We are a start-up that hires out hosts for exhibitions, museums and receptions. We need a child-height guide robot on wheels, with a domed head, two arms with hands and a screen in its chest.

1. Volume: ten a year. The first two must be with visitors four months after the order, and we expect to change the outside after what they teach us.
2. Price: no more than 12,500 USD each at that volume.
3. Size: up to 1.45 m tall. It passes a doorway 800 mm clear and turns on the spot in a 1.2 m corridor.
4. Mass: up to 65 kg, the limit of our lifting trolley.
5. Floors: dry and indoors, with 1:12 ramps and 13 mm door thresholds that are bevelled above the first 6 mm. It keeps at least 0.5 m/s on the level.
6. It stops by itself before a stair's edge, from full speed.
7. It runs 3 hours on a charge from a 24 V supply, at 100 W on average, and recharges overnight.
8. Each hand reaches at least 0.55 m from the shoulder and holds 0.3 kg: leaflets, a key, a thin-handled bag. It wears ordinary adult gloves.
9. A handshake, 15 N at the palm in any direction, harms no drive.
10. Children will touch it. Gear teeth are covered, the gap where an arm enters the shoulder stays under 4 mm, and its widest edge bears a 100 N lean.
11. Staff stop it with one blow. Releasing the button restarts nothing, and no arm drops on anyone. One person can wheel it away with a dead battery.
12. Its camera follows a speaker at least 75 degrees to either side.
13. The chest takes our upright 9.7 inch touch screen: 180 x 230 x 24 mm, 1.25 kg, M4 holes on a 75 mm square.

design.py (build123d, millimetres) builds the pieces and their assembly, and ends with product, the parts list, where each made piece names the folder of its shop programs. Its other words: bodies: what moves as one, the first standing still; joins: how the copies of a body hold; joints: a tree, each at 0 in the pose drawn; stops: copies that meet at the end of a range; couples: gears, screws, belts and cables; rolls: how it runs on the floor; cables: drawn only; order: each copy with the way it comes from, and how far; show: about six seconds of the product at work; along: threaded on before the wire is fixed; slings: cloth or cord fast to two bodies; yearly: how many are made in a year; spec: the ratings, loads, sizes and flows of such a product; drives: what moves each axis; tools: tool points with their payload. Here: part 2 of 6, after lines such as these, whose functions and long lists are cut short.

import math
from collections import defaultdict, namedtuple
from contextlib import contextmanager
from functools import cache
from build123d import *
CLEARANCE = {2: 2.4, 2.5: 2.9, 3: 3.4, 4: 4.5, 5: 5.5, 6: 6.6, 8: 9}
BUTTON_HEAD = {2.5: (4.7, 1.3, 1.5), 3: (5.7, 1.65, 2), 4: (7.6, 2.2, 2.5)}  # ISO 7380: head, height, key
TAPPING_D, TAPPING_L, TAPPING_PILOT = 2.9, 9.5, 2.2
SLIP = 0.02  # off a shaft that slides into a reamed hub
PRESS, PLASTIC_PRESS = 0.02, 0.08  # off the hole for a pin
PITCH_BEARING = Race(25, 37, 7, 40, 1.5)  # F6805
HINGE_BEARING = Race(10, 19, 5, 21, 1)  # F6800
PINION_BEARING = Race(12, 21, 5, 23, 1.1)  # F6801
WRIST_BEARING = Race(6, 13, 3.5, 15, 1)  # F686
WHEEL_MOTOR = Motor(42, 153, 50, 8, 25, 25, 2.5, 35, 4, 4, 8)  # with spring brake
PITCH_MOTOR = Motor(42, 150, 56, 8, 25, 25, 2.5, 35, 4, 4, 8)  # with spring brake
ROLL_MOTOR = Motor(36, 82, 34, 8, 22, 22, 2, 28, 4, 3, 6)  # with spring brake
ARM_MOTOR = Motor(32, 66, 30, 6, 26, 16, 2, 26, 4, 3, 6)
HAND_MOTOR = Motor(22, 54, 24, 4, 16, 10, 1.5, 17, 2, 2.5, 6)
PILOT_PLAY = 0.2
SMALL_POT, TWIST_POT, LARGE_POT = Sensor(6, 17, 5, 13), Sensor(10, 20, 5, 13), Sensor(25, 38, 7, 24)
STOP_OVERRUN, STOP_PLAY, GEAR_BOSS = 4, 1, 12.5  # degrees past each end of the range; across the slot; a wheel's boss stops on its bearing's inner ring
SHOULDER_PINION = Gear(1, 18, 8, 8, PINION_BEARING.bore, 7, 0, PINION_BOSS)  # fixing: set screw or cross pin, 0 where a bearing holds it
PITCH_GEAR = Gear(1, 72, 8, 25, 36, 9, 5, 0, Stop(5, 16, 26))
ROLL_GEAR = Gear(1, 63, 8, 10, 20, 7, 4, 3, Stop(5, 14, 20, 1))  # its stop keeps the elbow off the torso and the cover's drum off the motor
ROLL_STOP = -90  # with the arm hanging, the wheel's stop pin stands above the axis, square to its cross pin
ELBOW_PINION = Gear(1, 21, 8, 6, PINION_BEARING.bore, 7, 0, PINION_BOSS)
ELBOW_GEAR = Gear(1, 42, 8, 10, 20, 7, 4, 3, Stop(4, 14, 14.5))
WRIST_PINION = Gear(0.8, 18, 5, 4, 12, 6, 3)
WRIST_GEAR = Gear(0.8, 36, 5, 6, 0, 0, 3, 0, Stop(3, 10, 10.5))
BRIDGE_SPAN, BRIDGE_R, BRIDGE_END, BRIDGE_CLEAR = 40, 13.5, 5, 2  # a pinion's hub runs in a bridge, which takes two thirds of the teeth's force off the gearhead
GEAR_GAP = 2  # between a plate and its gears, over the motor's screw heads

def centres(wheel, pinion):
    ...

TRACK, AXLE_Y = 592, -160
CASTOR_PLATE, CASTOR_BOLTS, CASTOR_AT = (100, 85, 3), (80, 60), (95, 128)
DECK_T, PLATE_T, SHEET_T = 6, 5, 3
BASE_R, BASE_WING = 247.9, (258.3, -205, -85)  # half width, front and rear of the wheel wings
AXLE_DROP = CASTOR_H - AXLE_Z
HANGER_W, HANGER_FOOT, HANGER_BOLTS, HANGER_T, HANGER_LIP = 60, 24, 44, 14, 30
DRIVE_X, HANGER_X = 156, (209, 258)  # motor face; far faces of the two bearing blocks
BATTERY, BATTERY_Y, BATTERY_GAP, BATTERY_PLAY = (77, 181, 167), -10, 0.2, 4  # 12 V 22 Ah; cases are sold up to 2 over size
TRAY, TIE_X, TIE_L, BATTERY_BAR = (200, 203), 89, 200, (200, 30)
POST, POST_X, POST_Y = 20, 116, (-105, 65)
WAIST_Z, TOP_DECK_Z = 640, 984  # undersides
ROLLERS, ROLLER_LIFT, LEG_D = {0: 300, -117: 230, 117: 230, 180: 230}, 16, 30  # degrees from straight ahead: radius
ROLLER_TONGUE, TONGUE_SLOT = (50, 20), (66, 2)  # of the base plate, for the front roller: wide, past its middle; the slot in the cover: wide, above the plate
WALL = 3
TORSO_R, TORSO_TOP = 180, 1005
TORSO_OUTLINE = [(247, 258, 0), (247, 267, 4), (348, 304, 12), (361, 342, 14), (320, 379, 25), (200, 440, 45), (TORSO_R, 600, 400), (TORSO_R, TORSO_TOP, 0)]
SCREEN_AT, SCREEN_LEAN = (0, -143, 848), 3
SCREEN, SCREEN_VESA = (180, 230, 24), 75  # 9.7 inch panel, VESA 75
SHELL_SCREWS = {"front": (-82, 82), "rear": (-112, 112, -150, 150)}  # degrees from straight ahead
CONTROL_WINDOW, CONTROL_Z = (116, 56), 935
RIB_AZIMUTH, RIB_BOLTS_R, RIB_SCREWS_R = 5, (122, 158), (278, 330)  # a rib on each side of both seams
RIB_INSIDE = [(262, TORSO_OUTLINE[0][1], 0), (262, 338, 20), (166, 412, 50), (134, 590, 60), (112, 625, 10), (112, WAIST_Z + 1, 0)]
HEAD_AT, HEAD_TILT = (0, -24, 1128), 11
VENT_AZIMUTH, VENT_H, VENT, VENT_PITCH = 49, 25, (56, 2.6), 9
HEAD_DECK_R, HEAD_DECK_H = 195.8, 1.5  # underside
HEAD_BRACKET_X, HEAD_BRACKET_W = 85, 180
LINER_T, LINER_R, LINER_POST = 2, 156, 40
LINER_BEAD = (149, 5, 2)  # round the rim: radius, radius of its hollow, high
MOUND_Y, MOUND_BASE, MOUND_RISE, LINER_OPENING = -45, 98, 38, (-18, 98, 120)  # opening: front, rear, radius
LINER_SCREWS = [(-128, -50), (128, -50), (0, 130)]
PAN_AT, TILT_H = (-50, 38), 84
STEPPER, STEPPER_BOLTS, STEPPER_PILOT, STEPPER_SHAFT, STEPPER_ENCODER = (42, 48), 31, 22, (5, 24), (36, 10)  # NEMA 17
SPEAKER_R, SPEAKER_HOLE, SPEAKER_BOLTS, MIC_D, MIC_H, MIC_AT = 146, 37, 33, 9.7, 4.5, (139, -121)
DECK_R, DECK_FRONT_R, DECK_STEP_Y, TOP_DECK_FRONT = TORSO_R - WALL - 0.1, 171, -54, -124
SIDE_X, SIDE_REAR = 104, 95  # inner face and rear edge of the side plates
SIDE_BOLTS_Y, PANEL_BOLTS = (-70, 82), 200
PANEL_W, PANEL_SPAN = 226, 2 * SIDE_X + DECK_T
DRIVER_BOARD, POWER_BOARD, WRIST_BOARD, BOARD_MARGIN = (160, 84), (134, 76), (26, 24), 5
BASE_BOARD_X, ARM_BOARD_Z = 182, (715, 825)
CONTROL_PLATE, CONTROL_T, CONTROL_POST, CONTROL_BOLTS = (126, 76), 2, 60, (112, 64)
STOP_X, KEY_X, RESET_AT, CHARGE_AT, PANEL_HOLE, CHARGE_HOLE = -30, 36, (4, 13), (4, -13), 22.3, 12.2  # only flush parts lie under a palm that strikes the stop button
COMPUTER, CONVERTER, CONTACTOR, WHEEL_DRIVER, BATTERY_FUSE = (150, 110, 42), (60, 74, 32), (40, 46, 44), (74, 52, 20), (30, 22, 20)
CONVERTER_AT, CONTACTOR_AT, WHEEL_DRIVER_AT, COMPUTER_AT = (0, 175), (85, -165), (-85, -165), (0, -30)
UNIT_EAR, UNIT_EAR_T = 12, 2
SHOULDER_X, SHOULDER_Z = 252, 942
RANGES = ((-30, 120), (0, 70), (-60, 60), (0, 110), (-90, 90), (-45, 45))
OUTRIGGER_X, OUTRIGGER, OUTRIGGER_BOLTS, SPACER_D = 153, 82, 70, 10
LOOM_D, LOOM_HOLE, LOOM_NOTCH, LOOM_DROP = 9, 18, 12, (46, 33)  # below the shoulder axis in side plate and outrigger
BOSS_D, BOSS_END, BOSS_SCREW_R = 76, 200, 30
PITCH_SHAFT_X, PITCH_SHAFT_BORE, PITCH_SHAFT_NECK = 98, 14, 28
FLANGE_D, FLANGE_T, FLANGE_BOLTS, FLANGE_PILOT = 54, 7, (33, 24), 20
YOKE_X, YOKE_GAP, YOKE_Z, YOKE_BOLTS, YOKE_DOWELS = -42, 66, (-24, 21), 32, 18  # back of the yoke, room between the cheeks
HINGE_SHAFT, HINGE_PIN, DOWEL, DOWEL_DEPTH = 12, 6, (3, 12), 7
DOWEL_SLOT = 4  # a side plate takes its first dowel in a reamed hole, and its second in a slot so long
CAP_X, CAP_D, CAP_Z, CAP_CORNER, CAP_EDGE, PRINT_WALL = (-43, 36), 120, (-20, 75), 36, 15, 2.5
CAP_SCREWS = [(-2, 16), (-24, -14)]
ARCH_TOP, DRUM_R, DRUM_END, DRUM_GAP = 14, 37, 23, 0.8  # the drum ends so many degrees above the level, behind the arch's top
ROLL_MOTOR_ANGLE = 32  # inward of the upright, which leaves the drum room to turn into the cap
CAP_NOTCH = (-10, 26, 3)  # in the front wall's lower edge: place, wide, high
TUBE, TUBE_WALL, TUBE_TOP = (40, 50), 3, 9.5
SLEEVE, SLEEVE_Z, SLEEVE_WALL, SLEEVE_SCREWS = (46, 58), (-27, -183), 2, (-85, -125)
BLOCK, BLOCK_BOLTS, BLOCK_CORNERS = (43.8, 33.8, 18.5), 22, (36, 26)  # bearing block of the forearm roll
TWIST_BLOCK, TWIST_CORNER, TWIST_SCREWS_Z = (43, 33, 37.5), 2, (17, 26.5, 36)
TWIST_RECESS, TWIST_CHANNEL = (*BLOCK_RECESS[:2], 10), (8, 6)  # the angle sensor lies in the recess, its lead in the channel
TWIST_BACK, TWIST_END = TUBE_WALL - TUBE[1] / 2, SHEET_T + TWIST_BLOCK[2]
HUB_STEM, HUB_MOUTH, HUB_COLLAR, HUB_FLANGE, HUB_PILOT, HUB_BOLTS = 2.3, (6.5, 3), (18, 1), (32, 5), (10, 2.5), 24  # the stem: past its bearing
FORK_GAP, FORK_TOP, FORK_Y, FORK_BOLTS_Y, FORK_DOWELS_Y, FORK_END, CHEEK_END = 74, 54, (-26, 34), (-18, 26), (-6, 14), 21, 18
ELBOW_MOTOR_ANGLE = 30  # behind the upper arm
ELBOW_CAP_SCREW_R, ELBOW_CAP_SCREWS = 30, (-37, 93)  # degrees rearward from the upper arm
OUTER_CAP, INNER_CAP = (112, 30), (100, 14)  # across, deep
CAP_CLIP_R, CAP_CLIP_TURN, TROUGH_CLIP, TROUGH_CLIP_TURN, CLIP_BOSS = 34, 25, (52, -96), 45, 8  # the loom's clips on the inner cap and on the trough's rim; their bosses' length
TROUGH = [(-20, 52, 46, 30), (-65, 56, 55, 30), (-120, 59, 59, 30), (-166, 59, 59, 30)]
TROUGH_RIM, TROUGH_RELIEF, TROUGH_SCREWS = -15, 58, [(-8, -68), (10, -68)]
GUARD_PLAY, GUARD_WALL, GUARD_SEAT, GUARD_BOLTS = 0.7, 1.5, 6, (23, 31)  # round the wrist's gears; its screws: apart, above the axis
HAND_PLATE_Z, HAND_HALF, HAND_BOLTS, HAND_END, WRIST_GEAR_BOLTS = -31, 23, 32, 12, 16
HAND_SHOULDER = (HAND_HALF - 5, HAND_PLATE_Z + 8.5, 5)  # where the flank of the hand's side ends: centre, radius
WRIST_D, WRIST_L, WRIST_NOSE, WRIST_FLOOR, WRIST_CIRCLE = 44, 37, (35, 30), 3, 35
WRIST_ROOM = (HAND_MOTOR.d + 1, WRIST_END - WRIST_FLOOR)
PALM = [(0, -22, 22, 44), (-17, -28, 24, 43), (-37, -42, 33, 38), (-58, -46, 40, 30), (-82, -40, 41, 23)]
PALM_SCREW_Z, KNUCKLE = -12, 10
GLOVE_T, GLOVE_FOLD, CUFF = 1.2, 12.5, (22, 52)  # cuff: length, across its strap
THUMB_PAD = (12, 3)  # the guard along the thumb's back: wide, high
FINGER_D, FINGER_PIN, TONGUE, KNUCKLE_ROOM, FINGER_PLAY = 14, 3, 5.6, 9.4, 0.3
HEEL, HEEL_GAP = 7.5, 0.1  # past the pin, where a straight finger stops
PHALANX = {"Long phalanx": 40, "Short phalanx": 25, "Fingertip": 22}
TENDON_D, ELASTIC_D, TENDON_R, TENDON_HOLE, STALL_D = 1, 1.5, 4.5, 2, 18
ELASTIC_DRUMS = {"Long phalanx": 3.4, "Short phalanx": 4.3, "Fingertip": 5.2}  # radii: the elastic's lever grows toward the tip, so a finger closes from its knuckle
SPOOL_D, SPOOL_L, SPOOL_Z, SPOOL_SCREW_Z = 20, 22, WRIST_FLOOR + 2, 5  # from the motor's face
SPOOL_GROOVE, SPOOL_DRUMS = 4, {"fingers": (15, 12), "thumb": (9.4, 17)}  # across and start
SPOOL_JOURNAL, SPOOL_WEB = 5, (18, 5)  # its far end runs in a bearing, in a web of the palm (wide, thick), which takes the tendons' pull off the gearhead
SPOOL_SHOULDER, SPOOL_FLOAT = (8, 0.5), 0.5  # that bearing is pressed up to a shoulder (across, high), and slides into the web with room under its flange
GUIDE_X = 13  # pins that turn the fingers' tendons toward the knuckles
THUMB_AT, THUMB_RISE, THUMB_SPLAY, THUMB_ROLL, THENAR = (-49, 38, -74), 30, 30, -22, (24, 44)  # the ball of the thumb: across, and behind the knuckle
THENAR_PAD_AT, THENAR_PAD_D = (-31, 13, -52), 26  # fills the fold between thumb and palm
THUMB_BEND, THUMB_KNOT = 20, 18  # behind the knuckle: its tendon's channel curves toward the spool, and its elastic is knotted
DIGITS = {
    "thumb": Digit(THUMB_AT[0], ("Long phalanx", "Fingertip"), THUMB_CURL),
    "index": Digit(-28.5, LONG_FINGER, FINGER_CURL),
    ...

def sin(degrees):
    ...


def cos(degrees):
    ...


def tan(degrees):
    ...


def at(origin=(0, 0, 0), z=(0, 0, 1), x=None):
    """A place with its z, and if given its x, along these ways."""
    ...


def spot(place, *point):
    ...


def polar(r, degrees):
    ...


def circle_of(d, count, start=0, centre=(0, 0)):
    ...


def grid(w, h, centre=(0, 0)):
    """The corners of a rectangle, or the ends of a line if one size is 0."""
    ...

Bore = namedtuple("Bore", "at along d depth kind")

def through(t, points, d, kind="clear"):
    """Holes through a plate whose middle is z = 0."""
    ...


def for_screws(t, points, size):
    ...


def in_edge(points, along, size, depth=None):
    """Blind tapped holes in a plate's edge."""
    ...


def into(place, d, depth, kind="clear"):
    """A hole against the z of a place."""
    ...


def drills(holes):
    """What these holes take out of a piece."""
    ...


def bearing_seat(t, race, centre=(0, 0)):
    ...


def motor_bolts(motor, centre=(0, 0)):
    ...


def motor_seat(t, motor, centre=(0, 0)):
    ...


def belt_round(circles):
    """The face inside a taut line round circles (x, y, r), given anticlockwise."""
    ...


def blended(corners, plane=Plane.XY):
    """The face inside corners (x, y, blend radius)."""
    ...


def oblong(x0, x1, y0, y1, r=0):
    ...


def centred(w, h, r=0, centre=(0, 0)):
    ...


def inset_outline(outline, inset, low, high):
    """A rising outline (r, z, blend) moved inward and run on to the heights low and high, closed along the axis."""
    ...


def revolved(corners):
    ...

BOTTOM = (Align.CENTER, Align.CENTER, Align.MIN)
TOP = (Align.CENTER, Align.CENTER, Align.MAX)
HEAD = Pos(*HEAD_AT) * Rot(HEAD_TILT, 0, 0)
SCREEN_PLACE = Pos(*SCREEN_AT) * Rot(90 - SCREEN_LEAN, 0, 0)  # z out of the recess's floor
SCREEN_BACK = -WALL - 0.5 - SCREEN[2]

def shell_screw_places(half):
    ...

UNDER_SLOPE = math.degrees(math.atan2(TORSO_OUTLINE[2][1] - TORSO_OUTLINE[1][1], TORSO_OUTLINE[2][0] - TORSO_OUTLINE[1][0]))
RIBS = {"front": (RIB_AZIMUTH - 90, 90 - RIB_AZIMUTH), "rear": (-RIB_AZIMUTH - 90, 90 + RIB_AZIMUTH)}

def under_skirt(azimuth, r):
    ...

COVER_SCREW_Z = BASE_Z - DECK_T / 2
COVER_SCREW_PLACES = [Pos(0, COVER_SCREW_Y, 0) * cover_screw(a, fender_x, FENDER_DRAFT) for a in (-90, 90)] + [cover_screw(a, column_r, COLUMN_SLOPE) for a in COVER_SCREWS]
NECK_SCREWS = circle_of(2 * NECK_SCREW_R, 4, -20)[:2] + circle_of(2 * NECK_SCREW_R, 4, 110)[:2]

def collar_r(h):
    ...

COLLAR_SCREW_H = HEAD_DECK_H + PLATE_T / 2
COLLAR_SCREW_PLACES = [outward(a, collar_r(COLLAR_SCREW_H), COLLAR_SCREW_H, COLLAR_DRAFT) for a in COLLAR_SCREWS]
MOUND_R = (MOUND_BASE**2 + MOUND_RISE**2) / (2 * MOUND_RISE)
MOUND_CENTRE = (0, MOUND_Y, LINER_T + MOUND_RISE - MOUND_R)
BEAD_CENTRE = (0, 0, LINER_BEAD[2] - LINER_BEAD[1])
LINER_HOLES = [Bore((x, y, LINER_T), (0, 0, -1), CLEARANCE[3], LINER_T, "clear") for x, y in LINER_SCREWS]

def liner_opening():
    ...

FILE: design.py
def make_head_liner():
    with BuildPart() as liner:
        with Locations(MOUND_CENTRE):
            Sphere(MOUND_R)
        with Locations(BEAD_CENTRE):
            Torus(LINER_BEAD[0], LINER_BEAD[1] + LINER_T)
        split(bisect_by=Plane.XY)
        Cylinder(LINER_R, LINER_T, align=BOTTOM)
        with Locations(BEAD_CENTRE):
            Torus(*LINER_BEAD[:2], mode=Mode.SUBTRACT)
        with Locations(MOUND_CENTRE):
            Sphere(MOUND_R - LINER_T, mode=Mode.SUBTRACT)
        extrude(liner_opening(), amount=2 * MOUND_RISE, both=True, mode=Mode.SUBTRACT)
        add(drills(LINER_HOLES), mode=Mode.SUBTRACT)
    return liner.part


# ================================================================ printed covers
COVER_BOSS = 8


def cap_form(inset):
    with BuildPart() as cap:
        extrude(blended([(inset - CAP_D / 2, CAP_Z[0] - CAP_CORNER, 0), (CAP_D / 2 - inset, CAP_Z[0] - CAP_CORNER, 0), (CAP_D / 2 - inset, CAP_Z[1] - inset, CAP_CORNER - inset),
                         (inset - CAP_D / 2, CAP_Z[1] - inset, CAP_CORNER - inset)], Plane.YZ.offset(CAP_X[0] - inset)), amount=CAP_X[1] - CAP_X[0], dir=(1, 0, 0))
        fillet(cap.edges().group_by(Axis.X)[-1].sort_by(Axis.Z)[1:], CAP_EDGE - inset)
    return cap.part


def make_left_shoulder_cap():
    cheek, arch = -YOKE_GAP / 2 - PLATE_T, SLEEVE[1] + 2 * DRUM_GAP
    with BuildPart() as cap:
        add(cap_form(0))
        add(cap_form(PRINT_WALL), mode=Mode.SUBTRACT)
        split(bisect_by=Plane.XY.offset(CAP_Z[0]))
        with BuildSketch(Plane.YZ):
            with Locations((0, ARCH_TOP)):
                Rectangle(arch, 2 * DRUM_R, align=(Align.CENTER, Align.MAX))
        extrude(amount=CAP_X[1] + 1, mode=Mode.SUBTRACT)
        Cylinder(DRUM_R + DRUM_GAP, arch, rotation=(90, 0, 0), mode=Mode.SUBTRACT)
        with BuildSketch(Plane.XZ):
            with Locations((CAP_NOTCH[0], CAP_Z[0])):
                RectangleRounded(CAP_NOTCH[1], 2 * CAP_NOTCH[2], 2)
        extrude(amount=CAP_D, mode=Mode.SUBTRACT)
        with BuildSketch(Plane.XZ.offset(-cheek)):
            with Locations(CAP_SCREWS):
                Circle(COVER_BOSS / 2 + 0.5)
        extrude(amount=CAP_D / 2 + cheek - 1)
        add(drills([Bore((x, -CAP_D / 2, z), (0, 1, 0), d, depth, "clear") for x, z in CAP_SCREWS for d, depth in ((CLEARANCE[3], CAP_D / 2), (6.2, 2))]), mode=Mode.SUBTRACT)
    return cap.part


def make_right_shoulder_cap():
    with BuildPart() as cap:
        add(make_left_shoulder_cap())
        mirror(about=Plane.YZ, mode=Mode.REPLACE)
    return cap.part


SLEEVE_MID = sum(SLEEVE_Z) / 2


def shoulder_drum():
    """Closed all round but toward the tube; its origin lies on the roll axis."""
    reach, inside = 2 * DRUM_R, SLEEVE[0] / 2 - SLEEVE_WALL
    with BuildPart() as drum:
        for inset, start, mode in ((0, HINGE_SHAFT / 2 + 2, Mode.ADD), (SLEEVE_WALL, 0, Mode.SUBTRACT)):
            low, drop = SLEEVE_Z[0] + inset, inset / cos(DRUM_END)
            with BuildSketch(Plane.XZ):
                Polygon((start, low), (reach, low), (reach, reach * tan(DRUM_END) - drop), (start, start * tan(DRUM_END) - drop), align=None)
                Circle(DRUM_R - inset, mode=Mode.INTERSECT)
            extrude(amount=SLEEVE[1] / 2 - inset, both=True, mode=mode)
        Box(2 * inside, SLEEVE[1] - 2 * SLEEVE_WALL, reach, mode=Mode.SUBTRACT)
    return drum.part


def make_upper_arm_cover():
    length, (w, d) = SLEEVE_Z[0] - SLEEVE_Z[1], SLEEVE
    with BuildPart() as cover:
        with BuildSketch():
            RectangleRounded(w, d, 5)
            RectangleRounded(w - 2 * SLEEVE_WALL, d - 2 * SLEEVE_WALL, 2, mode=Mode.SUBTRACT)
            split(bisect_by=Plane.YZ.offset(-TUBE[0] / 2 + 1))
        extrude(amount=length / 2, both=True)
        with Locations((0, 0, -SLEEVE_MID)):
            add(shoulder_drum())
        with BuildSketch(Plane.XZ.offset(TUBE[1] / 2)):
            with Locations([(0, z - SLEEVE_MID) for z in SLEEVE_SCREWS]):
                Circle(COVER_BOSS / 2 + 1)
        extrude(amount=(d - TUBE[1]) / 2 - 1)
        add(drills([Bore((0, -d / 2, z - SLEEVE_MID), (0, 1, 0), size, depth, "clear") for z in SLEEVE_SCREWS for size, depth in ((CLEARANCE[3], 6), (6.2, 1))]), mode=Mode.SUBTRACT)
        split(bisect_by=Plane.XZ)
        mirror(about=Plane.XZ)  # one cover serves both arms
    return cover.part


ELBOW_CAP_SPREAD = (ELBOW_CAP_SCREWS[1] - ELBOW_CAP_SCREWS[0]) / 2
ELBOW_CAP_BOSSES = [polar(ELBOW_CAP_SCREW_R, a) for a in (-ELBOW_CAP_SPREAD, ELBOW_CAP_SPREAD)]
ELBOW_CAP_SEAT = 5  # from the fork's plate to the screw's head


def elbow_cap(d, deep):
    """A crowned cup; z = 0 is the fork's plate, which its two bosses stand on."""
    top = GEAR_GAP + deep

    def form(inset, low):
        return revolved([(0, low, 0), (d / 2 - inset, low, 0), (d / 2 - 0.2 * deep - inset, top - 3 - inset, 0.5 * deep - inset), (d / 5, top - inset, 100), (0, top - inset, 0)])

    with BuildPart() as cap:
        add(form(0, GEAR_GAP))
        add(form(SLEEVE_WALL, GEAR_GAP - 1), mode=Mode.SUBTRACT)
        with Locations(ELBOW_CAP_BOSSES):
            Cylinder(COVER_BOSS / 2 + 0.7, top - 1.8, align=BOTTOM)
            Cylinder(CLEARANCE[3] / 2, top, align=BOTTOM, mode=Mode.SUBTRACT)
        with Locations([(x, y, ELBOW_CAP_SEAT) for x, y in ELBOW_CAP_BOSSES]):
            Cylinder(3.1, top, align=BOTTOM, mode=Mode.SUBTRACT)
    return cap.part


def make_outer_elbow_cap():
    return elbow_cap(*OUTER_CAP)


def make_inner_elbow_cap():
    with BuildPart() as cap:
        add(elbow_cap(*INNER_CAP))
        with Locations((CAP_CLIP_R, 0, GEAR_GAP + INNER_CAP[1])):
            Cylinder(COVER_BOSS / 2, CLIP_BOSS, align=TOP)
            Cylinder(TAPPING_PILOT / 2, CLIP_BOSS, align=TOP, mode=Mode.SUBTRACT)
    return cap.part


GUARD_SCREWS = grid(GUARD_BOLTS[0], 0, (0, GUARD_BOLTS[1]))


def make_wrist_guard():
    # z = 0 is the wrist's plate. It shuts in pinion and wheel; the hand's side turns in the step on top
    wheel, pinion = (gear.module * (gear.teeth + 2) / 2 + GUARD_PLAY for gear in (WRIST_GEAR, WRIST_PINION))
    teeth, hub = GEAR_GAP + WRIST_GEAR.face, WRIST_PINION.hub / 2 + GUARD_PLAY
    room = teeth + GUARD_PLAY
    x, y, _ = Vector(HAND_SHOULDER[:2]).rotate(Axis.Z, RANGES[5][1] + STOP_OVERRUN)
    swept = belt_round([(0, 0, HAND_END + GUARD_PLAY), (-x, y, HAND_SHOULDER[2] + GUARD_PLAY), (0, -wheel, wheel), (x, y, HAND_SHOULDER[2] + GUARD_PLAY)])
    with BuildPart() as guard:
        extrude(belt_round([(0, 0, wheel + GUARD_WALL), *[(*point, COVER_BOSS / 2 + 0.5) for point in GUARD_SCREWS[::-1]]]), amount=room + GUARD_WALL, dir=UP)
        with Locations(WRIST_MOTOR_AT):
            Cylinder(hub + GUARD_WALL, room + WRIST_PINION.hub_h + GUARD_WALL, align=BOTTOM)
            Cylinder(hub, room + WRIST_PINION.hub_h, align=BOTTOM, mode=Mode.SUBTRACT)
            Cylinder(pinion, room, align=BOTTOM, mode=Mode.SUBTRACT)
        Cylinder(wheel, room, align=BOTTOM, mode=Mode.SUBTRACT)
        extrude(lift(teeth - GUARD_PLAY) * swept, amount=room, dir=UP, mode=Mode.SUBTRACT)
        with Locations(motor_bolts(HAND_MOTOR, WRIST_MOTOR_AT)):
            Cylinder(BUTTON_HEAD[HAND_MOTOR.thread][0] / 2 + GUARD_PLAY, GEAR_GAP, align=BOTTOM, mode=Mode.SUBTRACT)
        with Locations([(*point, room + GUARD_WALL) for point in GUARD_SCREWS]):
            CounterBoreHole(CLEARANCE[3] / 2, 3.1, room + GUARD_WALL - GUARD_SEAT)
    return guard.part


FOREARM_X = BLOCK[0] / 2 + SHEET_T  # outer face of the forearm's plates
TROUGH_SEAT = 5


def trough_form(inset):
    sections = [blended([(inset - half, -60, 0), (half - inset, -60, 0), (half - inset, depth - inset, corner - inset), (inset - half, depth - inset, corner - inset)], Plane.XY.offset(z))
                for z, half, depth, corner in TROUGH]
    return Solid.make_loft([s.outer_wire() for s in sections])


def make_forearm_trough():
    # Wide enough at the wrist for the hand's fork at every roll and pitch
    end, depth = TROUGH[-1][0], TROUGH[-1][2]
    with BuildPart() as trough:
        add(trough_form(0))
        add(trough_form(PRINT_WALL), mode=Mode.SUBTRACT)
        extrude(blended([(TROUGH_RIM, -10, 0), (TROUGH_RIM, end + 42, 25), (depth - 22, end + 1, 15), (depth + 20, end + 1, 0), (depth + 20, TROUGH[0][0] - 1, 0), (0, TROUGH[0][0] - 1, 0)], Plane.YZ),
                amount=80, both=True, mode=Mode.INTERSECT)
        Cylinder(TROUGH_RELIEF, 200, rotation=(0, 90, 0), mode=Mode.SUBTRACT)
        for side in (-1, 1):
            with Locations([at((side * FOREARM_X, y, z), (side, 0, 0)) for y, z in TROUGH_SCREWS]):
                Cylinder(COVER_BOSS / 2 + 0.7, TROUGH[1][1] - 1 - FOREARM_X, align=BOTTOM)
                Cylinder(CLEARANCE[3] / 2, 40, align=BOTTOM, mode=Mode.SUBTRACT)
                with Locations((0, 0, TROUGH_SEAT)):
                    Cylinder(3.1, 40, align=BOTTOM, mode=Mode.SUBTRACT)
            with Locations(at((side * TROUGH_CLIP[0], TROUGH_RIM, TROUGH_CLIP[1]), (0, 1, 0))):
                Cylinder(COVER_BOSS / 2 + 1, CLIP_BOSS, align=BOTTOM)
                Cylinder(TAPPING_PILOT / 2, CLIP_BOSS, align=BOTTOM, mode=Mode.SUBTRACT)
    return trough.part


BOSS_SCREWS = [polar(BOSS_SCREW_R, a) for a in (-30, 90, 210)]


def make_shoulder_boss():
    # z runs outward from the outrigger; the loom leaves by the channel underneath
    length = BOSS_END - OUTRIGGER_X - DECK_T
    with BuildPart() as boss:
        Cylinder(BOSS_D / 2, length, align=BOTTOM)
        fillet(boss.edges().sort_by(Axis.Z)[-1], 8)
        Cylinder(BOSS_D / 2 - WALL, length - 2 * WALL, align=BOTTOM, mode=Mode.SUBTRACT)
        with Locations(BOSS_SCREWS):
            Cylinder(6, length - WALL, align=BOTTOM)
            Cylinder(TAPPING_PILOT / 2, TAPPING_L, align=BOTTOM, mode=Mode.SUBTRACT)
        Cylinder(PITCH_SHAFT_NECK / 2 + 1, length, align=BOTTOM, mode=Mode.SUBTRACT)
        with BuildSketch():
            with Locations((0, -BOSS_D / 2)):
                SlotCenterToCenter(2 * (BOSS_D / 2 - LOOM_DROP[1]), LOOM_HOLE + 4, rotation=90)
        extrude(amount=length, mode=Mode.SUBTRACT)
    return boss.part


# ================================================================ hands: z = 0 is the palm's seat on the wrist piece
def palm_form(grow, rows=PALM):
    sections = []
    for z, x0, x1, thick in rows:
        half, r = thick / 2 + grow, thick / 2 + grow - 0.3
        sections.append(blended([(x0 - grow, -half, r), (x1 + grow, -half, r), (x1 + grow, half, r), (x0 - grow, half, r)], Plane.XY.offset(z)).outer_wire())
    return Solid.make_loft(sections)


def knuckle_place(digit):
    """A digit points along its -z and curls toward its +y."""
    if digit == "thumb":
        return Pos(*THUMB_AT) * Rot(0, 0, THUMB_SPLAY) * Rot(THUMB_RISE, 0, 0) * Rot(0, 0, 180 + THUMB_ROLL)
    return Pos(DIGITS[digit].x, 0, PALM[-1][0] - KNUCKLE)


def thenar(grow, start=KNUCKLE):
    """The ball of the thumb."""
    r, long = THENAR[0] / 2 + grow, THENAR[1]
    with BuildPart() as ball:
        with BuildSketch(Plane.XZ):
            with BuildLine():
                flank = Line((FINGER_D / 2 + grow, start), (r, long))
                TangentArc((r, long), (0, long + r * 1.2), tangent=flank % 1)
                Polyline((0, long + r * 1.2), (0, start), flank @ 0)
            make_face()
        revolve(axis=Axis.Z)
    return knuckle_place("thumb") * ball.part + Pos(*THENAR_PAD_AT) * Solid.make_sphere(THENAR_PAD_D / 2 + grow)


SPOOL_BEARING_Z = SPOOL_Z + SPOOL_L + SPOOL_SHOULDER[1]  # from the motor's face
PALM_ROOM = (SPOOL_D + 4, WRIST_ROOM[1] - WRIST_L + SPOOL_BEARING_Z + WRIST_BEARING.flange_t + SPOOL_FLOAT, 9)  # round the spool: across, deep; half the thickness where the tendons fan out
PALM_SOCKET, PALM_SEAT = (WRIST_NOSE[0] + 2 * SLIP, WRIST_NOSE[1] + 0.5), WRIST_BEARING.outside + 2 * SLIP  # bored in line
PALM_WINDOWS = [(-7, 7, -52, -38), (-27, -10, -72, -53), (10, 27, -72, -53)]  # in the back, under the glove, for stringing: from and to in x and z


def drum_level(drum):
    """The middle of a spool's groove, in the palm."""
    return WRIST_L - WRIST_ROOM[1] - SPOOL_Z - SPOOL_DRUMS[drum][1] - SPOOL_GROOVE / 2


GUIDE_PLACES = [Pos(x, 0, drum_level("fingers") - (FINGER_PIN + TENDON_D) / 2) * Rot(0, 0, 90) for x in (-GUIDE_X, GUIDE_X)]  # their x is the pin's axis


def thumb_channel():
    """The way of the thumb's tendon: from behind its knuckle in one sweep to the room round the spool."""
    knuckle = knuckle_place("thumb")
    start, drum = spot(knuckle, 0, TENDON_R, THUMB_BEND), Vector(0, (SPOOL_DRUMS["thumb"][0] + TENDON_D) / 2, drum_level("thumb"))
    way = (drum - start).normalized()
    return Edge.make_spline([start, drum - way * SPOOL_D / 4], [Plane(knuckle).z_dir, way])


def fork_at(places):
    """Ends a palm or link in forks; the square heel on the back stops the next link when that is straight."""
    slot = TONGUE + 2 * FINGER_PLAY
    with BuildPart() as fork:
        Cylinder(FINGER_D / 2 - 0.1, HEEL, align=TOP)
        split(bisect_by=Plane.XZ)
    with BuildPart() as room:
        Cylinder(KNUCKLE_ROOM, slot, rotation=(0, 90, 0))
        Box(slot, FINGER_D + 1, HEEL + 1, align=TOP)
        Cylinder((FINGER_PIN - PLASTIC_PRESS) / 2, FINGER_D + 1, rotation=(0, 90, 0))
    return [place * fork.part for place in places], [place * room.part for place in places]


def make_left_palm():
    # Hidden by the glove
    knuckles = [knuckle_place(digit) for digit in DIGITS]
    heels, rooms = fork_at(knuckles)
    with BuildPart() as palm:
        add(palm_form(0))
        add(thenar(0))
        Cylinder(PALM_SOCKET[0] / 2, PALM_SOCKET[1], align=TOP, mode=Mode.SUBTRACT)
        Cylinder(PALM_ROOM[0] / 2, PALM_ROOM[1], align=TOP, mode=Mode.SUBTRACT)
        with BuildSketch(Plane.XZ):
            Polygon((-14, -WRIST_NOSE[1]), (-34, -37), (-38, -50), (-34, -60), (-34, -76), (34, -76), (34, -56), (14, -WRIST_NOSE[1]), align=None)
            with Locations((0, -PALM_ROOM[1])):
                Rectangle(*SPOOL_WEB, align=(Align.CENTER, Align.MAX), mode=Mode.SUBTRACT)
        extrude(amount=PALM_ROOM[2], both=True, mode=Mode.SUBTRACT)
        with BuildSketch(Plane.XZ):
            add([oblong(*window, 4) for window in PALM_WINDOWS])
        extrude(amount=WRIST_D / 2, mode=Mode.SUBTRACT)
        add(drills([into(lift(-PALM_ROOM[1]), PALM_SEAT, SPOOL_WEB[1], "seat")]), mode=Mode.SUBTRACT)
        with Locations(GUIDE_PLACES):
            Cylinder((FINGER_PIN - PLASTIC_PRESS) / 2, WRIST_D, rotation=(0, 90, 0), mode=Mode.SUBTRACT)
        with Locations(knuckles):
            Sphere(FINGER_D / 2)
            Cylinder(FINGER_D / 2 - 0.1, KNUCKLE + 1, align=BOTTOM)
        add(heels)
        add(rooms, mode=Mode.SUBTRACT)
        for digit, knuckle in zip(DIGITS, knuckles):
            for side, thumb_depth in ((-TENDON_R, THUMB_KNOT), (TENDON_R, THUMB_BEND + 0.5)):
                with Locations(knuckle * Pos(0, side, 0)):
                    Cylinder(TENDON_HOLE / 2, thumb_depth if digit == "thumb" else 2 * KNUCKLE, align=BOTTOM, mode=Mode.SUBTRACT)
        with Locations(knuckle_place("thumb") * Pos(0, -TENDON_R + 2, THUMB_KNOT)):
            Box(4, FINGER_D, 5, align=(Align.CENTER, Align.MAX, Align.CENTER), mode=Mode.SUBTRACT)  # takes the knot
        channel = thumb_channel()
        with BuildSketch(Plane(channel @ 0, z_dir=channel % 0)):
            Circle(TENDON_HOLE / 2 + 0.3)
        sweep(path=channel, mode=Mode.SUBTRACT)
        add(drills([Bore((0, side * WRIST_D / 2, PALM_SCREW_Z), (0, -side, 0), d, depth, "clear") for side in (-1, 1) for d, depth in ((CLEARANCE[3], 6), (6.2, 2.5))]), mode=Mode.SUBTRACT)
    return palm.part


def make_right_palm():
    with BuildPart() as palm:
        add(make_left_palm())
        mirror(about=Plane.YZ, mode=Mode.REPLACE)
    return palm.part


def phalanx(name):
    """A finger link: its tongue turns on the pin at the origin, its fork holds the next pin."""
    length, tip, web = PHALANX[name], name == "Fingertip", min(ELASTIC_DRUMS.values())
    end = length - FINGER_D / 2 if tip else length
    with BuildPart() as link:
        with BuildSketch(Plane.XZ):
            with Locations((0, -end / 2)):
                SlotCenterToCenter(end, FINGER_D, rotation=90)
            split(bisect_by=Plane.YZ)
        revolve(axis=Axis.Z)
        with BuildSketch(Plane.YZ.offset(TONGUE / 2), Plane.YZ.offset(-TONGUE / 2 - FINGER_D)):
            Circle(KNUCKLE_ROOM)
            split(bisect_by=Plane.YZ)
            add(oblong(-FINGER_D, 0, -HEEL - HEEL_GAP, KNUCKLE_ROOM))
        extrude(amount=FINGER_D, dir=(1, 0, 0), mode=Mode.SUBTRACT)
        with BuildSketch(Plane.YZ):  # a groove in the tongue leaves the tendon free and gives the elastic a drum
            Circle(KNUCKLE_ROOM)
            Circle(ELASTIC_DRUMS[name], mode=Mode.SUBTRACT)
            Rectangle(2 * web, KNUCKLE_ROOM, align=(Align.CENTER, Align.MAX), mode=Mode.SUBTRACT)
            add(oblong(web, TENDON_R + 1, -TENDON_R - 1, TENDON_R + 1))
        extrude(amount=TENDON_HOLE / 2 + 0.1, both=True, mode=Mode.SUBTRACT)
        Cylinder(FINGER_PIN / 2 + 0.15, FINGER_D, rotation=(0, 90, 0), mode=Mode.SUBTRACT)
        if tip:
            with Locations((0, 0, -end)):
                Box(3, FINGER_D + 1, 4, mode=Mode.SUBTRACT)  # takes the knots
        else:
            heels, rooms = fork_at([Pos(0, 0, -length)])
            add(heels)
            add(rooms, mode=Mode.SUBTRACT)
        with Locations((0, -TENDON_R, -end), (0, TENDON_R, -end)):
            Cylinder(TENDON_HOLE / 2, end - FINGER_D / 2, align=BOTTOM, mode=Mode.SUBTRACT)
    return link.part


def make_long_phalanx():
    return phalanx("Long phalanx")


def make_short_phalanx():
    return phalanx("Short phalanx")


def make_fingertip():
    return phalanx("Fingertip")


GLOVE_ROOT = KNUCKLE - GLOVE_T - 0.2


def make_left_glove():
    end, sunk = PALM[-1][0], THUMB_PAD[0] / 2 - THUMB_PAD[1] - GLOVE_T - 0.6
    root, tip = (spot(knuckle_place("thumb"), 0, sunk - d / 2, z) for d, z in ((THENAR[0], THENAR[1]), (FINGER_D + 2, 2 * KNUCKLE - 3)))
    outer = [(0, *PALM[0][1:]), *PALM[1:-1], (end - GLOVE_T - 0.2, *PALM[-1][1:])]
    with BuildPart() as glove:
        add(palm_form(GLOVE_T + 0.6, outer))
        add(thenar(GLOVE_T + 0.6, GLOVE_ROOT))
        with Locations((0, 0, 2)):
            Cylinder(CUFF[1] / 2, CUFF[0] - 8, align=TOP)  # strap
        with BuildSketch(Plane.XZ, mode=Mode.PRIVATE) as guard:
            SlotCenterToCenter((tip - root).length, THUMB_PAD[0], rotation=90)
            split(bisect_by=Plane.YZ)
        add(at((root + tip) / 2, tip - root) * Solid.revolve(guard.sketch.face(), 360, Axis.Z))
        add([palm_form(0.5, [*PALM[:-1], (end - 0.2, *PALM[-1][1:])]), thenar(0.5, KNUCKLE - 0.2)], mode=Mode.SUBTRACT)
        Cylinder(WRIST_D / 2, 6, mode=Mode.SUBTRACT)
        with Locations([knuckle_place(digit) for digit in DIGITS]):
            Cylinder(FINGER_D / 2 + 0.2, KNUCKLE + 2, align=BOTTOM, mode=Mode.SUBTRACT)
        with Locations(knuckle_place("thumb")):
            Cylinder(STALL_D / 2 + 0.2, 2 * GLOVE_ROOT, mode=Mode.SUBTRACT)
    return glove.part


def make_right_glove():
    with BuildPart() as glove:
        add(make_left_glove())
        mirror(about=Plane.YZ, mode=Mode.REPLACE)
    return glove.part

def stall(link, above, padded=False):
    """The glove's finger about one knuckle, from so far above its pin to near the next."""
    tip = link == "Fingertip"
    end = PHALANX[link] - (FINGER_D / 2 if tip else GLOVE_FOLD)
    with BuildPart() as finger:
        with BuildSketch(Plane.XZ):
            with Locations((0, (above - end) / 2)):
                SlotCenterToCenter(above + end, STALL_D, rotation=90)
                SlotCenterToCenter(above + end, FINGER_D + 0.1, rotation=90, mode=Mode.SUBTRACT)
                Rectangle(2 * STALL_D, above + end + 2 * STALL_D * tip, mode=Mode.INTERSECT)
            split(bisect_by=Plane.YZ)
        revolve(axis=Axis.Z)
        if padded:
            with BuildSketch(Plane.XZ.offset(FINGER_D / 2 + 0.1)):
                with Locations((0, (GLOVE_T - end) / 2)):
                    SlotOverall(GLOVE_T + end, THUMB_PAD[0], rotation=90)
            extrude(amount=(STALL_D - FINGER_D) / 2 + THUMB_PAD[1], taper=20)
        if tip:
            split(bisect_by=Plane.XY.offset(above), keep=Keep.BOTTOM)
        elif above < GLOVE_FOLD and not padded:
            Cylinder(FINGER_PIN / 2, 2 * STALL_D, rotation=(0, 90, 0), mode=Mode.SUBTRACT)  # open to the next finger at the web
    return finger.part


GLOVE_PARTS = {("Long phalanx", False): "Glove long root", ("Short phalanx", False): "Glove short root", ("Short phalanx", True): "Glove knuckle", ("Fingertip", True): "Glove tip"}
GLOVE_THUMB = ("Glove thumb root", "Glove thumb tip")


def make_glove_long_root():
    return stall("Long phalanx", GLOVE_ROOT)


def make_glove_short_root():
    return stall("Short phalanx", GLOVE_ROOT)


def make_glove_knuckle():
    return stall("Short phalanx", GLOVE_FOLD)


def make_glove_tip():
    return stall("Fingertip", GLOVE_FOLD)


def make_glove_thumb_root():
    return stall("Long phalanx", GLOVE_ROOT, padded=True)


def make_glove_thumb_tip():
    return stall("Fingertip", GLOVE_FOLD, padded=True)


# ================================================================ plates: laser-cut, then drilled; z = 0 is the middle
def plate(outline, t, holes, windows=()):
    with BuildPart() as flat:
        with BuildSketch():
            add(outline)
            if windows:
                add(windows, mode=Mode.SUBTRACT)
        extrude(amount=t / 2, both=True)
        add(drills(holes), mode=Mode.SUBTRACT)
    return flat.part


def stop_slot(gear, k, centre=(0, 0), start=0):
    """The slot in which the stop pin of arm axis k runs; start is where the pin stands with the arm hanging."""
    (low, high), pin = RANGES[k], gear.stop
    shorter = math.degrees(STOP_PLAY / 2 / pin.r)
    with BuildSketch() as slot:
        with Locations(centre):
            SlotArc(Edge.make_circle(pin.r, start_angle=start - high - pin.overrun + shorter, end_angle=start - low + pin.overrun - shorter), pin.d + STOP_PLAY)
    return slot.face()


def bridge_bolts(motor_at, wheel_at=(0, 0)):
    """They lie across the line from the wheel to its pinion."""
    return circle_of(BRIDGE_SPAN, 2, 90 + math.degrees(math.atan2(motor_at[1] - wheel_at[1], motor_at[0] - wheel_at[0])), motor_at)


BRIDGE_HOLES = bearing_seat(SHEET_T, PINION_BEARING) + for_screws(SHEET_T, grid(0, BRIDGE_SPAN), 3)


def make_pinion_bridge():
    # Its screws are tightened with the pinion turning, so that it finds the gearhead's line
    return plate(belt_round([(0, 0, BRIDGE_R), (0, BRIDGE_SPAN / 2, BRIDGE_END), (0, 0, BRIDGE_R), (0, -BRIDGE_SPAN / 2, BRIDGE_END)]), SHEET_T, BRIDGE_HOLES)


def board_bolts(size, centre=(0, 0), turned=False):
    """At the corners; a driver board also has one in the middle of each long side."""
    w, h = size[0] - 2 * BOARD_MARGIN, size[1] - 2 * BOARD_MARGIN
    points = grid(w, h) + grid(0, h) * (size == DRIVER_BOARD)
    return [(centre[0] + (y if turned else x), centre[1] + (x if turned else y)) for x, y in points]


def unit_bolts(size, centre=(0, 0)):
    return grid(size[0] + UNIT_EAR, 0, centre)


def in_rim(places, size, skin, z):
    """Tapped holes in a deck's rim, behind the places of a shell's screws; z is the deck's middle."""
    return [into(Pos(0, 0, -z) * place * Pos(0, 0, -skin), size, 2 * size + 1.5, "blind") for place in places]


POST_PLACES = [(side * POST_X, y) for y in POST_Y for side in (-1, 1)]
HANGER_MID = (HANGER_X[0] + HANGER_T / 2, HANGER_X[1] - HANGER_T / 2)
TRAY_BOLTS, TIE_BOLTS = grid(2 * TIE_X, TRAY[1] - 60, (0, BATTERY_Y)), grid(2 * TIE_X, 0, (0, BATTERY_Y))
BASE_BOARDS = {"Power board": (POWER_BOARD, BASE_BOARD_X), "Driver board": (DRIVER_BOARD, -BASE_BOARD_X)}
BASE_UNITS = {"Converter": (CONVERTER, CONVERTER_AT), "Contactor": (CONTACTOR, CONTACTOR_AT), "Wheel driver": (WHEEL_DRIVER, WHEEL_DRIVER_AT)}
BASE_CABLE_HOLE = (0, -130)
ROLLER_PLACES = [polar(r, azimuth - 90) for azimuth, r in ROLLERS.items()]
BASE_PLATE_HOLES = (
    for_screws(DECK_T, [p for side in (-1, 1) for x in HANGER_MID for p in grid(0, HANGER_BOLTS, (side * x, AXLE_Y))], 5)
    + for_screws(DECK_T, grid(2 * DRIVE_X + DECK_T, HANGER_BOLTS, (0, AXLE_Y)), 4)
    + for_screws(DECK_T, POST_PLACES, 5) + for_screws(DECK_T, TIE_BOLTS, 6)
    + through(DECK_T, [BASE_CABLE_HOLE], LOOM_HOLE)
    + for_screws(DECK_T, [p for side in (-1, 1) for p in grid(*CASTOR_BOLTS, (side * CASTOR_AT[0], CASTOR_AT[1]))] + ROLLER_PLACES, 8)
    + through(DECK_T, TRAY_BOLTS + [p for size, centre in BASE_UNITS.values() for p in unit_bolts(size, centre)], 4, "tap")
    + through(DECK_T, [p for size, x in BASE_BOARDS.values() for p in board_bolts(size, (x, 0), True)], 3, "tap")
    + in_rim(COVER_SCREW_PLACES, 4, WALL + 0.3, COVER_SCREW_Z))


def make_base_plate():
    # Of steel: it carries the overhung wheels, and keeps the weight low
    with BuildSketch() as outline:
        Circle(BASE_R)
        add(oblong(-BASE_WING[0], BASE_WING[0], *BASE_WING[1:], 8))
        add(oblong(-ROLLER_TONGUE[0] / 2, ROLLER_TONGUE[0] / 2, -ROLLERS[0] - ROLLER_TONGUE[1], AXLE_Y, 12))
        fillet(outline.vertices().filter_by(lambda v: abs(math.hypot(v.X, v.Y) - BASE_R) < 0.01 and abs(v.Y) > 1), 6)
    return plate(outline.sketch, DECK_T, BASE_PLATE_HOLES)


MOTOR_HANGER_HOLES = motor_seat(DECK_T, WHEEL_MOTOR) + in_edge([(x, AXLE_DROP) for x, _ in grid(HANGER_BOLTS, 0)], (0, -1), 4, 8)


def hanger_outline():
    return blended([(-HANGER_W / 2, -HANGER_FOOT, 16), (HANGER_W / 2, -HANGER_FOOT, 16), (HANGER_W / 2, AXLE_DROP, 0), (-HANGER_W / 2, AXLE_DROP, 0)])


def make_motor_hanger():
    return plate(hanger_outline(), DECK_T, MOTOR_HANGER_HOLES)


TRAY_WINDOW = centred(2 * BATTERY[0] + BATTERY_PLAY, BATTERY[1] + BATTERY_PLAY, 2, (0, BATTERY_Y))
BATTERY_TRAY_HOLES = for_screws(SHEET_T, TRAY_BOLTS, 4) + for_screws(SHEET_T, TIE_BOLTS, 6)
BATTERY_BAR_HOLES = for_screws(PLATE_T, grid(2 * TIE_X, 0), 6) + through(PLATE_T, unit_bolts(BATTERY_FUSE), 4, "tap")


def make_battery_tray():
    return plate(centred(*TRAY, 6, (0, BATTERY_Y)), SHEET_T, BATTERY_TRAY_HOLES, [TRAY_WINDOW])


def make_battery_cushion():
    # A sponge strip round the tray's window takes up the cases' tolerance
    with BuildPart() as cushion:
        with BuildSketch():
            add(TRAY_WINDOW)
            add(centred(2 * BATTERY[0] + BATTERY_GAP, BATTERY[1], 1, (0, BATTERY_Y)), mode=Mode.SUBTRACT)
        extrude(amount=SHEET_T)
    return cushion.part


def make_battery_bar():
    return plate(centred(*BATTERY_BAR, 6), PLATE_T, BATTERY_BAR_HOLES)


def deck_outline(front=-DECK_R):
    """A bulkhead that fills the torso and stands back from the chest panel."""
    with BuildSketch() as outline:
        Circle(DECK_R)
        add(oblong(-TORSO_R, TORSO_R, -TORSO_R, DECK_STEP_Y), mode=Mode.SUBTRACT)
        Circle(DECK_FRONT_R)
        add(oblong(-TORSO_R, TORSO_R, -TORSO_R, front), mode=Mode.SUBTRACT)
    return outline.sketch


SIDE_BOLTS = [(side * (SIDE_X + DECK_T / 2), y) for side in (-1, 1) for y in SIDE_BOLTS_Y]
HEAD_BRACKET_BOLTS = (-60, 60)
DECK_RIM_HOLES = in_rim([p for half in SHELL_SCREWS for p in shell_screw_places(half)[:len(SHELL_SCREWS[half])]], 4, TORSO_R - DECK_R, WAIST_Z + DECK_T / 2)
RIB_BOLTS = [polar(r, azimuth - 90) for half in RIBS.values() for azimuth in half for r in RIB_BOLTS_R]
WAIST_DECK_HOLES = DECK_RIM_HOLES + for_screws(DECK_T, SIDE_BOLTS + RIB_BOLTS, 4) + for_screws(DECK_T, POST_PLACES, 5) + through(DECK_T, unit_bolts(COMPUTER, COMPUTER_AT), 4, "tap")
TOP_DECK_HOLES = (DECK_RIM_HOLES + for_screws(DECK_T, SIDE_BOLTS + [(x, y) for x in (-HEAD_BRACKET_X, HEAD_BRACKET_X) for y in HEAD_BRACKET_BOLTS], 4)
                  + through(DECK_T, NECK_SCREWS, 4, "tap"))


def make_waist_deck():
    return plate(deck_outline(), DECK_T, WAIST_DECK_HOLES, [centred(150, 44, 12, (0, 62)), centred(130, 40, 12, (0, 130))])


SKIRT_RIB_HOLES = (in_edge([(r, WAIST_Z) for r in RIB_BOLTS_R], (0, -1), 4, 11)
                   + in_edge([tuple(Plane.XZ.to_local_coords(spot(under_skirt(90, r), 0, 0, DECK_R - TORSO_R)))[:2] for r in RIB_SCREWS_R], (-sin(UNDER_SLOPE), cos(UNDER_SLOPE)), 4))


def make_skirt_rib():
    # Drawn in radius and height; it hangs from the waist deck and carries the skirt's rim
    skin = blended(inset_outline(TORSO_OUTLINE, TORSO_R - DECK_R, TORSO_OUTLINE[0][1], WAIST_Z))
    return plate(skin, DECK_T, SKIRT_RIB_HOLES, [blended([(-1, RIB_INSIDE[0][1] - 1, 0), *RIB_INSIDE, (-1, RIB_INSIDE[-1][1], 0)])])


def make_top_deck():
    return plate(deck_outline(TOP_DECK_FRONT), DECK_T, TOP_DECK_HOLES, [centred(130, 170, 20), centred(130, 36, 12, (0, 130))])


def front_edge(z):
    """Where the side plates' leaning front edge lies at this height."""
    p = spot(SCREEN_PLACE, 0, 0, SCREEN_BACK - SHEET_T)
    return p.Y + (z - p.Z) * tan(SCREEN_LEAN)


PITCH_CENTRES = centres(PITCH_GEAR, SHOULDER_PINION)
SIDE_Z = (WAIST_Z + DECK_T, TOP_DECK_Z)
REAR_PLATE_Z = sum(SIDE_Z) / 2
REAR_BOLTS_Z = (REAR_PLATE_Z - 140, REAR_PLATE_Z + 70)
PITCH_SEAT = (0, SHOULDER_Z)
SIDE_PLATE_HOLES = (
    bearing_seat(DECK_T, PITCH_BEARING, PITCH_SEAT)
    + [h for side in (-1, 1) for h in motor_seat(DECK_T, PITCH_MOTOR, (side * PITCH_CENTRES, SHOULDER_Z))]
    + through(DECK_T, grid(OUTRIGGER_BOLTS, OUTRIGGER_BOLTS, PITCH_SEAT), 4, "tap")
    + through(DECK_T, [p for side in (-1, 1) for p in bridge_bolts((side * PITCH_CENTRES, SHOULDER_Z), PITCH_SEAT)], 3, "tap")
    + in_edge([(y, SIDE_Z[0]) for y in SIDE_BOLTS_Y], (0, 1), 4) + in_edge([(y, SIDE_Z[1]) for y in SIDE_BOLTS_Y], (0, -1), 4, 8)
    + in_edge([(SIDE_REAR, z) for z in REAR_BOLTS_Z], (-1, 0), 4)
    + in_edge([tuple(spot(SCREEN_PLACE, 0, y, SCREEN_BACK - SHEET_T))[1:] for _, y in grid(0, PANEL_BOLTS)], (cos(SCREEN_LEAN), -sin(SCREEN_LEAN)), 4))


def loom_notch(z):
    """A grommet's hole with a slit downward, so that the loom is laid in with its plugs on."""
    with BuildSketch() as notch:
        with Locations((0, z)):
            Circle(LOOM_HOLE / 2)
            Rectangle(LOOM_D + 1, 40, align=(Align.CENTER, Align.MAX))
    return notch.face()


def make_side_plate():
    # Drawn in the product's y and z; carries a shoulder drive
    outline = blended([(front_edge(SIDE_Z[0]), SIDE_Z[0], 0), (SIDE_REAR, SIDE_Z[0], 0), (SIDE_REAR, SIDE_Z[1], 0), (front_edge(SIDE_Z[1]), SIDE_Z[1], 0)])
    return plate(outline, DECK_T, SIDE_PLATE_HOLES, [oblong(-85, SIDE_REAR - 30, SIDE_Z[0] + 30, SHOULDER_Z - 80, 20), loom_notch(SHOULDER_Z - LOOM_DROP[0]), stop_slot(PITCH_GEAR, 0, PITCH_SEAT)])


SCREEN_PLATE_BOLTS = grid(PANEL_SPAN, PANEL_BOLTS)
SCREEN_PLATE_HOLES = for_screws(SHEET_T, SCREEN_PLATE_BOLTS + grid(SCREEN_VESA, SCREEN_VESA), 4)


def make_screen_plate():
    # VESA 75
    return plate(centred(PANEL_W, PANEL_BOLTS + 24, 5), SHEET_T, SCREEN_PLATE_HOLES, [centred(150, 36, 10, (0, y)) for y in (-76, 76)])


REAR_PLATE_BOLTS = [(side * PANEL_SPAN / 2, z) for side in (-1, 1) for z in REAR_BOLTS_Z]
CONTROL_POSTS = grid(*CONTROL_BOLTS, (0, CONTROL_Z))
REAR_CABLE_SLOTS = grid(184, 0, (0, sum(ARM_BOARD_Z) / 2))
REAR_PLATE_HOLES = for_screws(SHEET_T, REAR_PLATE_BOLTS, 4) + through(SHEET_T, [p for z in ARM_BOARD_Z for p in board_bolts(DRIVER_BOARD, (0, z))], 3, "tap") + for_screws(SHEET_T, CONTROL_POSTS, 4)


def make_rear_plate():
    # Drawn in the product's x and z
    return plate(oblong(-PANEL_W / 2, PANEL_W / 2, SIDE_Z[0] + 4, SIDE_Z[1] - 4, 5), SHEET_T, REAR_PLATE_HOLES, [centred(16, 150, 7, c) for c in REAR_CABLE_SLOTS] + [centred(100, 36, 8, (0, CONTROL_Z))])


CONTROL_PLATE_HOLES = (for_screws(CONTROL_T, grid(*CONTROL_BOLTS), 4) + through(CONTROL_T, [(STOP_X, 0), (KEY_X, 0)], PANEL_HOLE) + through(CONTROL_T, [RESET_AT, CHARGE_AT], CHARGE_HOLE))


def make_control_plate():
    return plate(centred(*CONTROL_PLATE, 5), CONTROL_T, CONTROL_PLATE_HOLES)


def head_seat(y):
    """The point (y, z) of the head deck's underside."""
    return tuple(spot(HEAD, 0, y, HEAD_DECK_H))[1:]


HEAD_BRACKET_HOLES = (in_edge([(y, TOP_DECK_Z + DECK_T) for y in HEAD_BRACKET_BOLTS], (0, 1), 4)
                      + in_edge([head_seat(y) for y in HEAD_BRACKET_BOLTS], (sin(HEAD_TILT), -cos(HEAD_TILT)), 4))


def make_head_bracket():
    # Drawn in the product's y and z; sets the head's tilt
    foot, half = TOP_DECK_Z + DECK_T, HEAD_BRACKET_W / 2
    outline = blended([(-half, foot, 0), (half, foot, 0), (*head_seat(half), 0), (*head_seat(-half), 0)])
    return plate(outline, DECK_T, HEAD_BRACKET_HOLES, [blended([(-66, foot + 24, 10), (62, foot + 24, 10), (48, foot + 126, 10), (-80, foot + 100, 10)])])


SPEAKER_PLACES = [polar(SPEAKER_R, side * VENT_AZIMUTH - 90) for side in (-1, 1)]
SPEAKER_SCREWS = [p for c in SPEAKER_PLACES for p in grid(SPEAKER_BOLTS, SPEAKER_BOLTS, c)[::3]]
HEAD_DECK_BOLTS = [(x, y) for x in (-HEAD_BRACKET_X, HEAD_BRACKET_X) for y in HEAD_BRACKET_BOLTS]
HEAD_DECK_HOLES = (
    in_rim(COLLAR_SCREW_PLACES, 3, collar_r(COLLAR_SCREW_H) - HEAD_DECK_R, COLLAR_SCREW_H)
    + for_screws(PLATE_T, HEAD_DECK_BOLTS, 4) + for_screws(PLATE_T, grid(STEPPER_BOLTS, STEPPER_BOLTS, PAN_AT), 3)
    + through(PLATE_T, [PAN_AT], STEPPER_PILOT + PILOT_PLAY) + through(PLATE_T, SPEAKER_PLACES, SPEAKER_HOLE) + through(PLATE_T, [MIC_AT], MIC_D + 0.1)
    + for_screws(PLATE_T, LINER_SCREWS, 3) + through(PLATE_T, SPEAKER_SCREWS, 3, "tap"))


def make_head_deck():
    windows = [centred(120, 110, 20, (0, -85)), centred(60, 100, 15, (32, 48))] + [centred(56, 110, 20, (x, 30)) for x in (-138, 138)]
    return plate(Face(Wire.make_circle(HEAD_DECK_R)), PLATE_T, HEAD_DECK_HOLES, windows)


def pot_bolts(pot):
    return grid(2 * pot.ears, 0)


OUTRIGGER_HOLES = (bearing_seat(DECK_T, PITCH_BEARING) + for_screws(DECK_T, grid(OUTRIGGER_BOLTS, OUTRIGGER_BOLTS), 4) + for_screws(DECK_T, BOSS_SCREWS, 3)
                   + through(DECK_T, pot_bolts(LARGE_POT), 2, "tap"))


def make_outrigger():
    # Holds the outer bearing of the shoulder shaft
    return plate(oblong(-OUTRIGGER / 2, OUTRIGGER / 2, -LOOM_DROP[1] - LOOM_HOLE / 2 - DECK_T, OUTRIGGER / 2, 7), DECK_T, OUTRIGGER_HOLES, [loom_notch(-LOOM_DROP[1])])


def for_dowel(mouth, way, depth=DOWEL_DEPTH):
    return Bore(mouth, way, DOWEL[0] - PRESS, depth + 1, "dowel")


def dowel_hole(t, dowels):
    return through(t, dowels[:1], DOWEL[0] + SLIP, "ream")


def dowel_slot(dowels):
    """It points at the first dowel, so that the second only keeps the plate from turning."""
    (x0, y0), (x1, y1) = dowels
    with BuildSketch() as slot:
        with Locations((x1, y1)):
            SlotOverall(DOWEL_SLOT, DOWEL[0] + SLIP, rotation=math.degrees(math.atan2(y1 - y0, x1 - x0)))
    return slot.face()


YOKE_BOLTS_Z = (-YOKE_BOLTS / 2, YOKE_BOLTS / 2)
YOKE_BACK_HOLES = (through(DECK_T, [(0, 0)], FLANGE_PILOT, "ream") + for_screws(DECK_T, grid(*FLANGE_BOLTS), 4)
                   + [h for side in (-1, 1) for h in in_edge([(side * YOKE_GAP / 2, z) for z in YOKE_BOLTS_Z], (-side, 0), 3, 7)]
                   + [for_dowel((side * YOKE_GAP / 2, z, 0), (-side, 0, 0)) for side in (-1, 1) for _, z in grid(0, YOKE_DOWELS)])


def make_yoke_back():
    # The edges that the cheeks stand on are milled, as those of the fork's top and the wrist's base
    return plate(oblong(-YOKE_GAP / 2, YOKE_GAP / 2, *YOKE_Z), DECK_T, YOKE_BACK_HOLES)


ROLL_MOTOR_AT = polar(centres(ROLL_GEAR, SHOULDER_PINION), 90 + ROLL_MOTOR_ANGLE)
CHEEK_BOLTS = [(YOKE_X + DECK_T / 2, z) for z in YOKE_BOLTS_Z]
CHEEK_DOWELS = grid(0, YOKE_DOWELS, (YOKE_X + DECK_T / 2, 0))
CHEEK_HOLES = bearing_seat(PLATE_T, HINGE_BEARING) + for_screws(PLATE_T, CHEEK_BOLTS, 3) + dowel_hole(PLATE_T, CHEEK_DOWELS)
FRONT_CHEEK_HOLES = CHEEK_HOLES + through(PLATE_T, CAP_SCREWS, 3, "tap") + through(PLATE_T, pot_bolts(SMALL_POT), 2, "tap")
ROLL_BRIDGE_BOLTS = bridge_bolts(ROLL_MOTOR_AT)
REAR_CHEEK_HOLES = CHEEK_HOLES + motor_seat(PLATE_T, ROLL_MOTOR, ROLL_MOTOR_AT) + through(PLATE_T, ROLL_BRIDGE_BOLTS, 3, "tap")


def make_front_cheek():
    # Its upper edge is hollowed for the roll's motor
    outline = belt_round([(YOKE_X + 1, YOKE_Z[0] + 1, 1), (0, 0, CHEEK_END), (2, YOKE_Z[1] - 6, 6), (YOKE_X + 1, YOKE_Z[1] - 1, 1)])
    return plate(outline, PLATE_T, FRONT_CHEEK_HOLES, [Pos(*ROLL_MOTOR_AT) * Face(Wire.make_circle(ROLL_MOTOR.d / 2 + 1)), dowel_slot(CHEEK_DOWELS)])


def make_rear_cheek():
    # The wheel and its stop pin lie on its -z side
    return plate(belt_round([(YOKE_X + 1, YOKE_Z[0] + 1, 1), (0, 0, CHEEK_END), (*ROLL_BRIDGE_BOLTS[1], BRIDGE_END), (*ROLL_MOTOR_AT, 20),
                             (*ROLL_BRIDGE_BOLTS[0], BRIDGE_END)]), PLATE_T, REAR_CHEEK_HOLES, [stop_slot(ROLL_GEAR, 1, start=ROLL_STOP).mirror(Plane.XZ), dowel_slot(CHEEK_DOWELS)])


MOTOR_PLATE_HOLES = (through(SHEET_T, [(0, 0)], ARM_MOTOR.pilot + PILOT_PLAY) + through(SHEET_T, motor_bolts(ARM_MOTOR), CLEARANCE[3], "sunk")
                     + for_screws(SHEET_T, grid(*BLOCK_CORNERS), 3))


def make_motor_plate():
    # Closes a bearing block; the motor comes off with it
    return plate(centred(*BLOCK[:2], 1), SHEET_T, MOTOR_PLATE_HOLES)


TWIST_PLATE_HOLES = MOTOR_PLATE_HOLES + through(SHEET_T, pot_bolts(TWIST_POT), 2, "tap")


def make_twist_plate():
    # One carries the twist's motor and one its angle sensor, whose lead passes the notches
    front = TWIST_BACK + TWIST_BLOCK[0]
    return plate(oblong(TWIST_BACK + 1, front, -TWIST_BLOCK[1] / 2, TWIST_BLOCK[1] / 2, TWIST_CORNER), SHEET_T, TWIST_PLATE_HOLES, [centred(8, TWIST_CHANNEL[0], 2, (front, 0))])


def for_sides(gap, screws, dowels):
    """Holes in the two edges of a cross plate that side plates stand on."""
    return [h for side in (-1, 1) for h in in_edge([(side * gap / 2, y) for y in screws], (-side, 0), 3) + [for_dowel((side * gap / 2, y, 0), (-side, 0, 0)) for y in dowels]]


HUB_SCREWS = circle_of(HUB_BOLTS, 4, 45)
HUB_SEAT_HOLES = through(PLATE_T, [(0, 0)], HUB_PILOT[0], "ream") + for_screws(PLATE_T, HUB_SCREWS, 3)
FORK_TOP_HOLES = HUB_SEAT_HOLES + for_sides(FORK_GAP, FORK_BOLTS_Y, FORK_DOWELS_Y)


def make_fork_top():
    return plate(oblong(-FORK_GAP / 2, FORK_GAP / 2, *FORK_Y), PLATE_T, FORK_TOP_HOLES)


ELBOW_MOTOR_AT = polar(centres(ELBOW_GEAR, ELBOW_PINION), 90 - ELBOW_MOTOR_ANGLE)
FORK_SIDE_BOLTS, FORK_SIDE_DOWELS = ([(y, FORK_TOP - PLATE_T / 2) for y in row] for row in (FORK_BOLTS_Y, FORK_DOWELS_Y))
FORK_CAP_BOLTS = [polar(ELBOW_CAP_SCREW_R, 90 - a) for a in ELBOW_CAP_SCREWS]
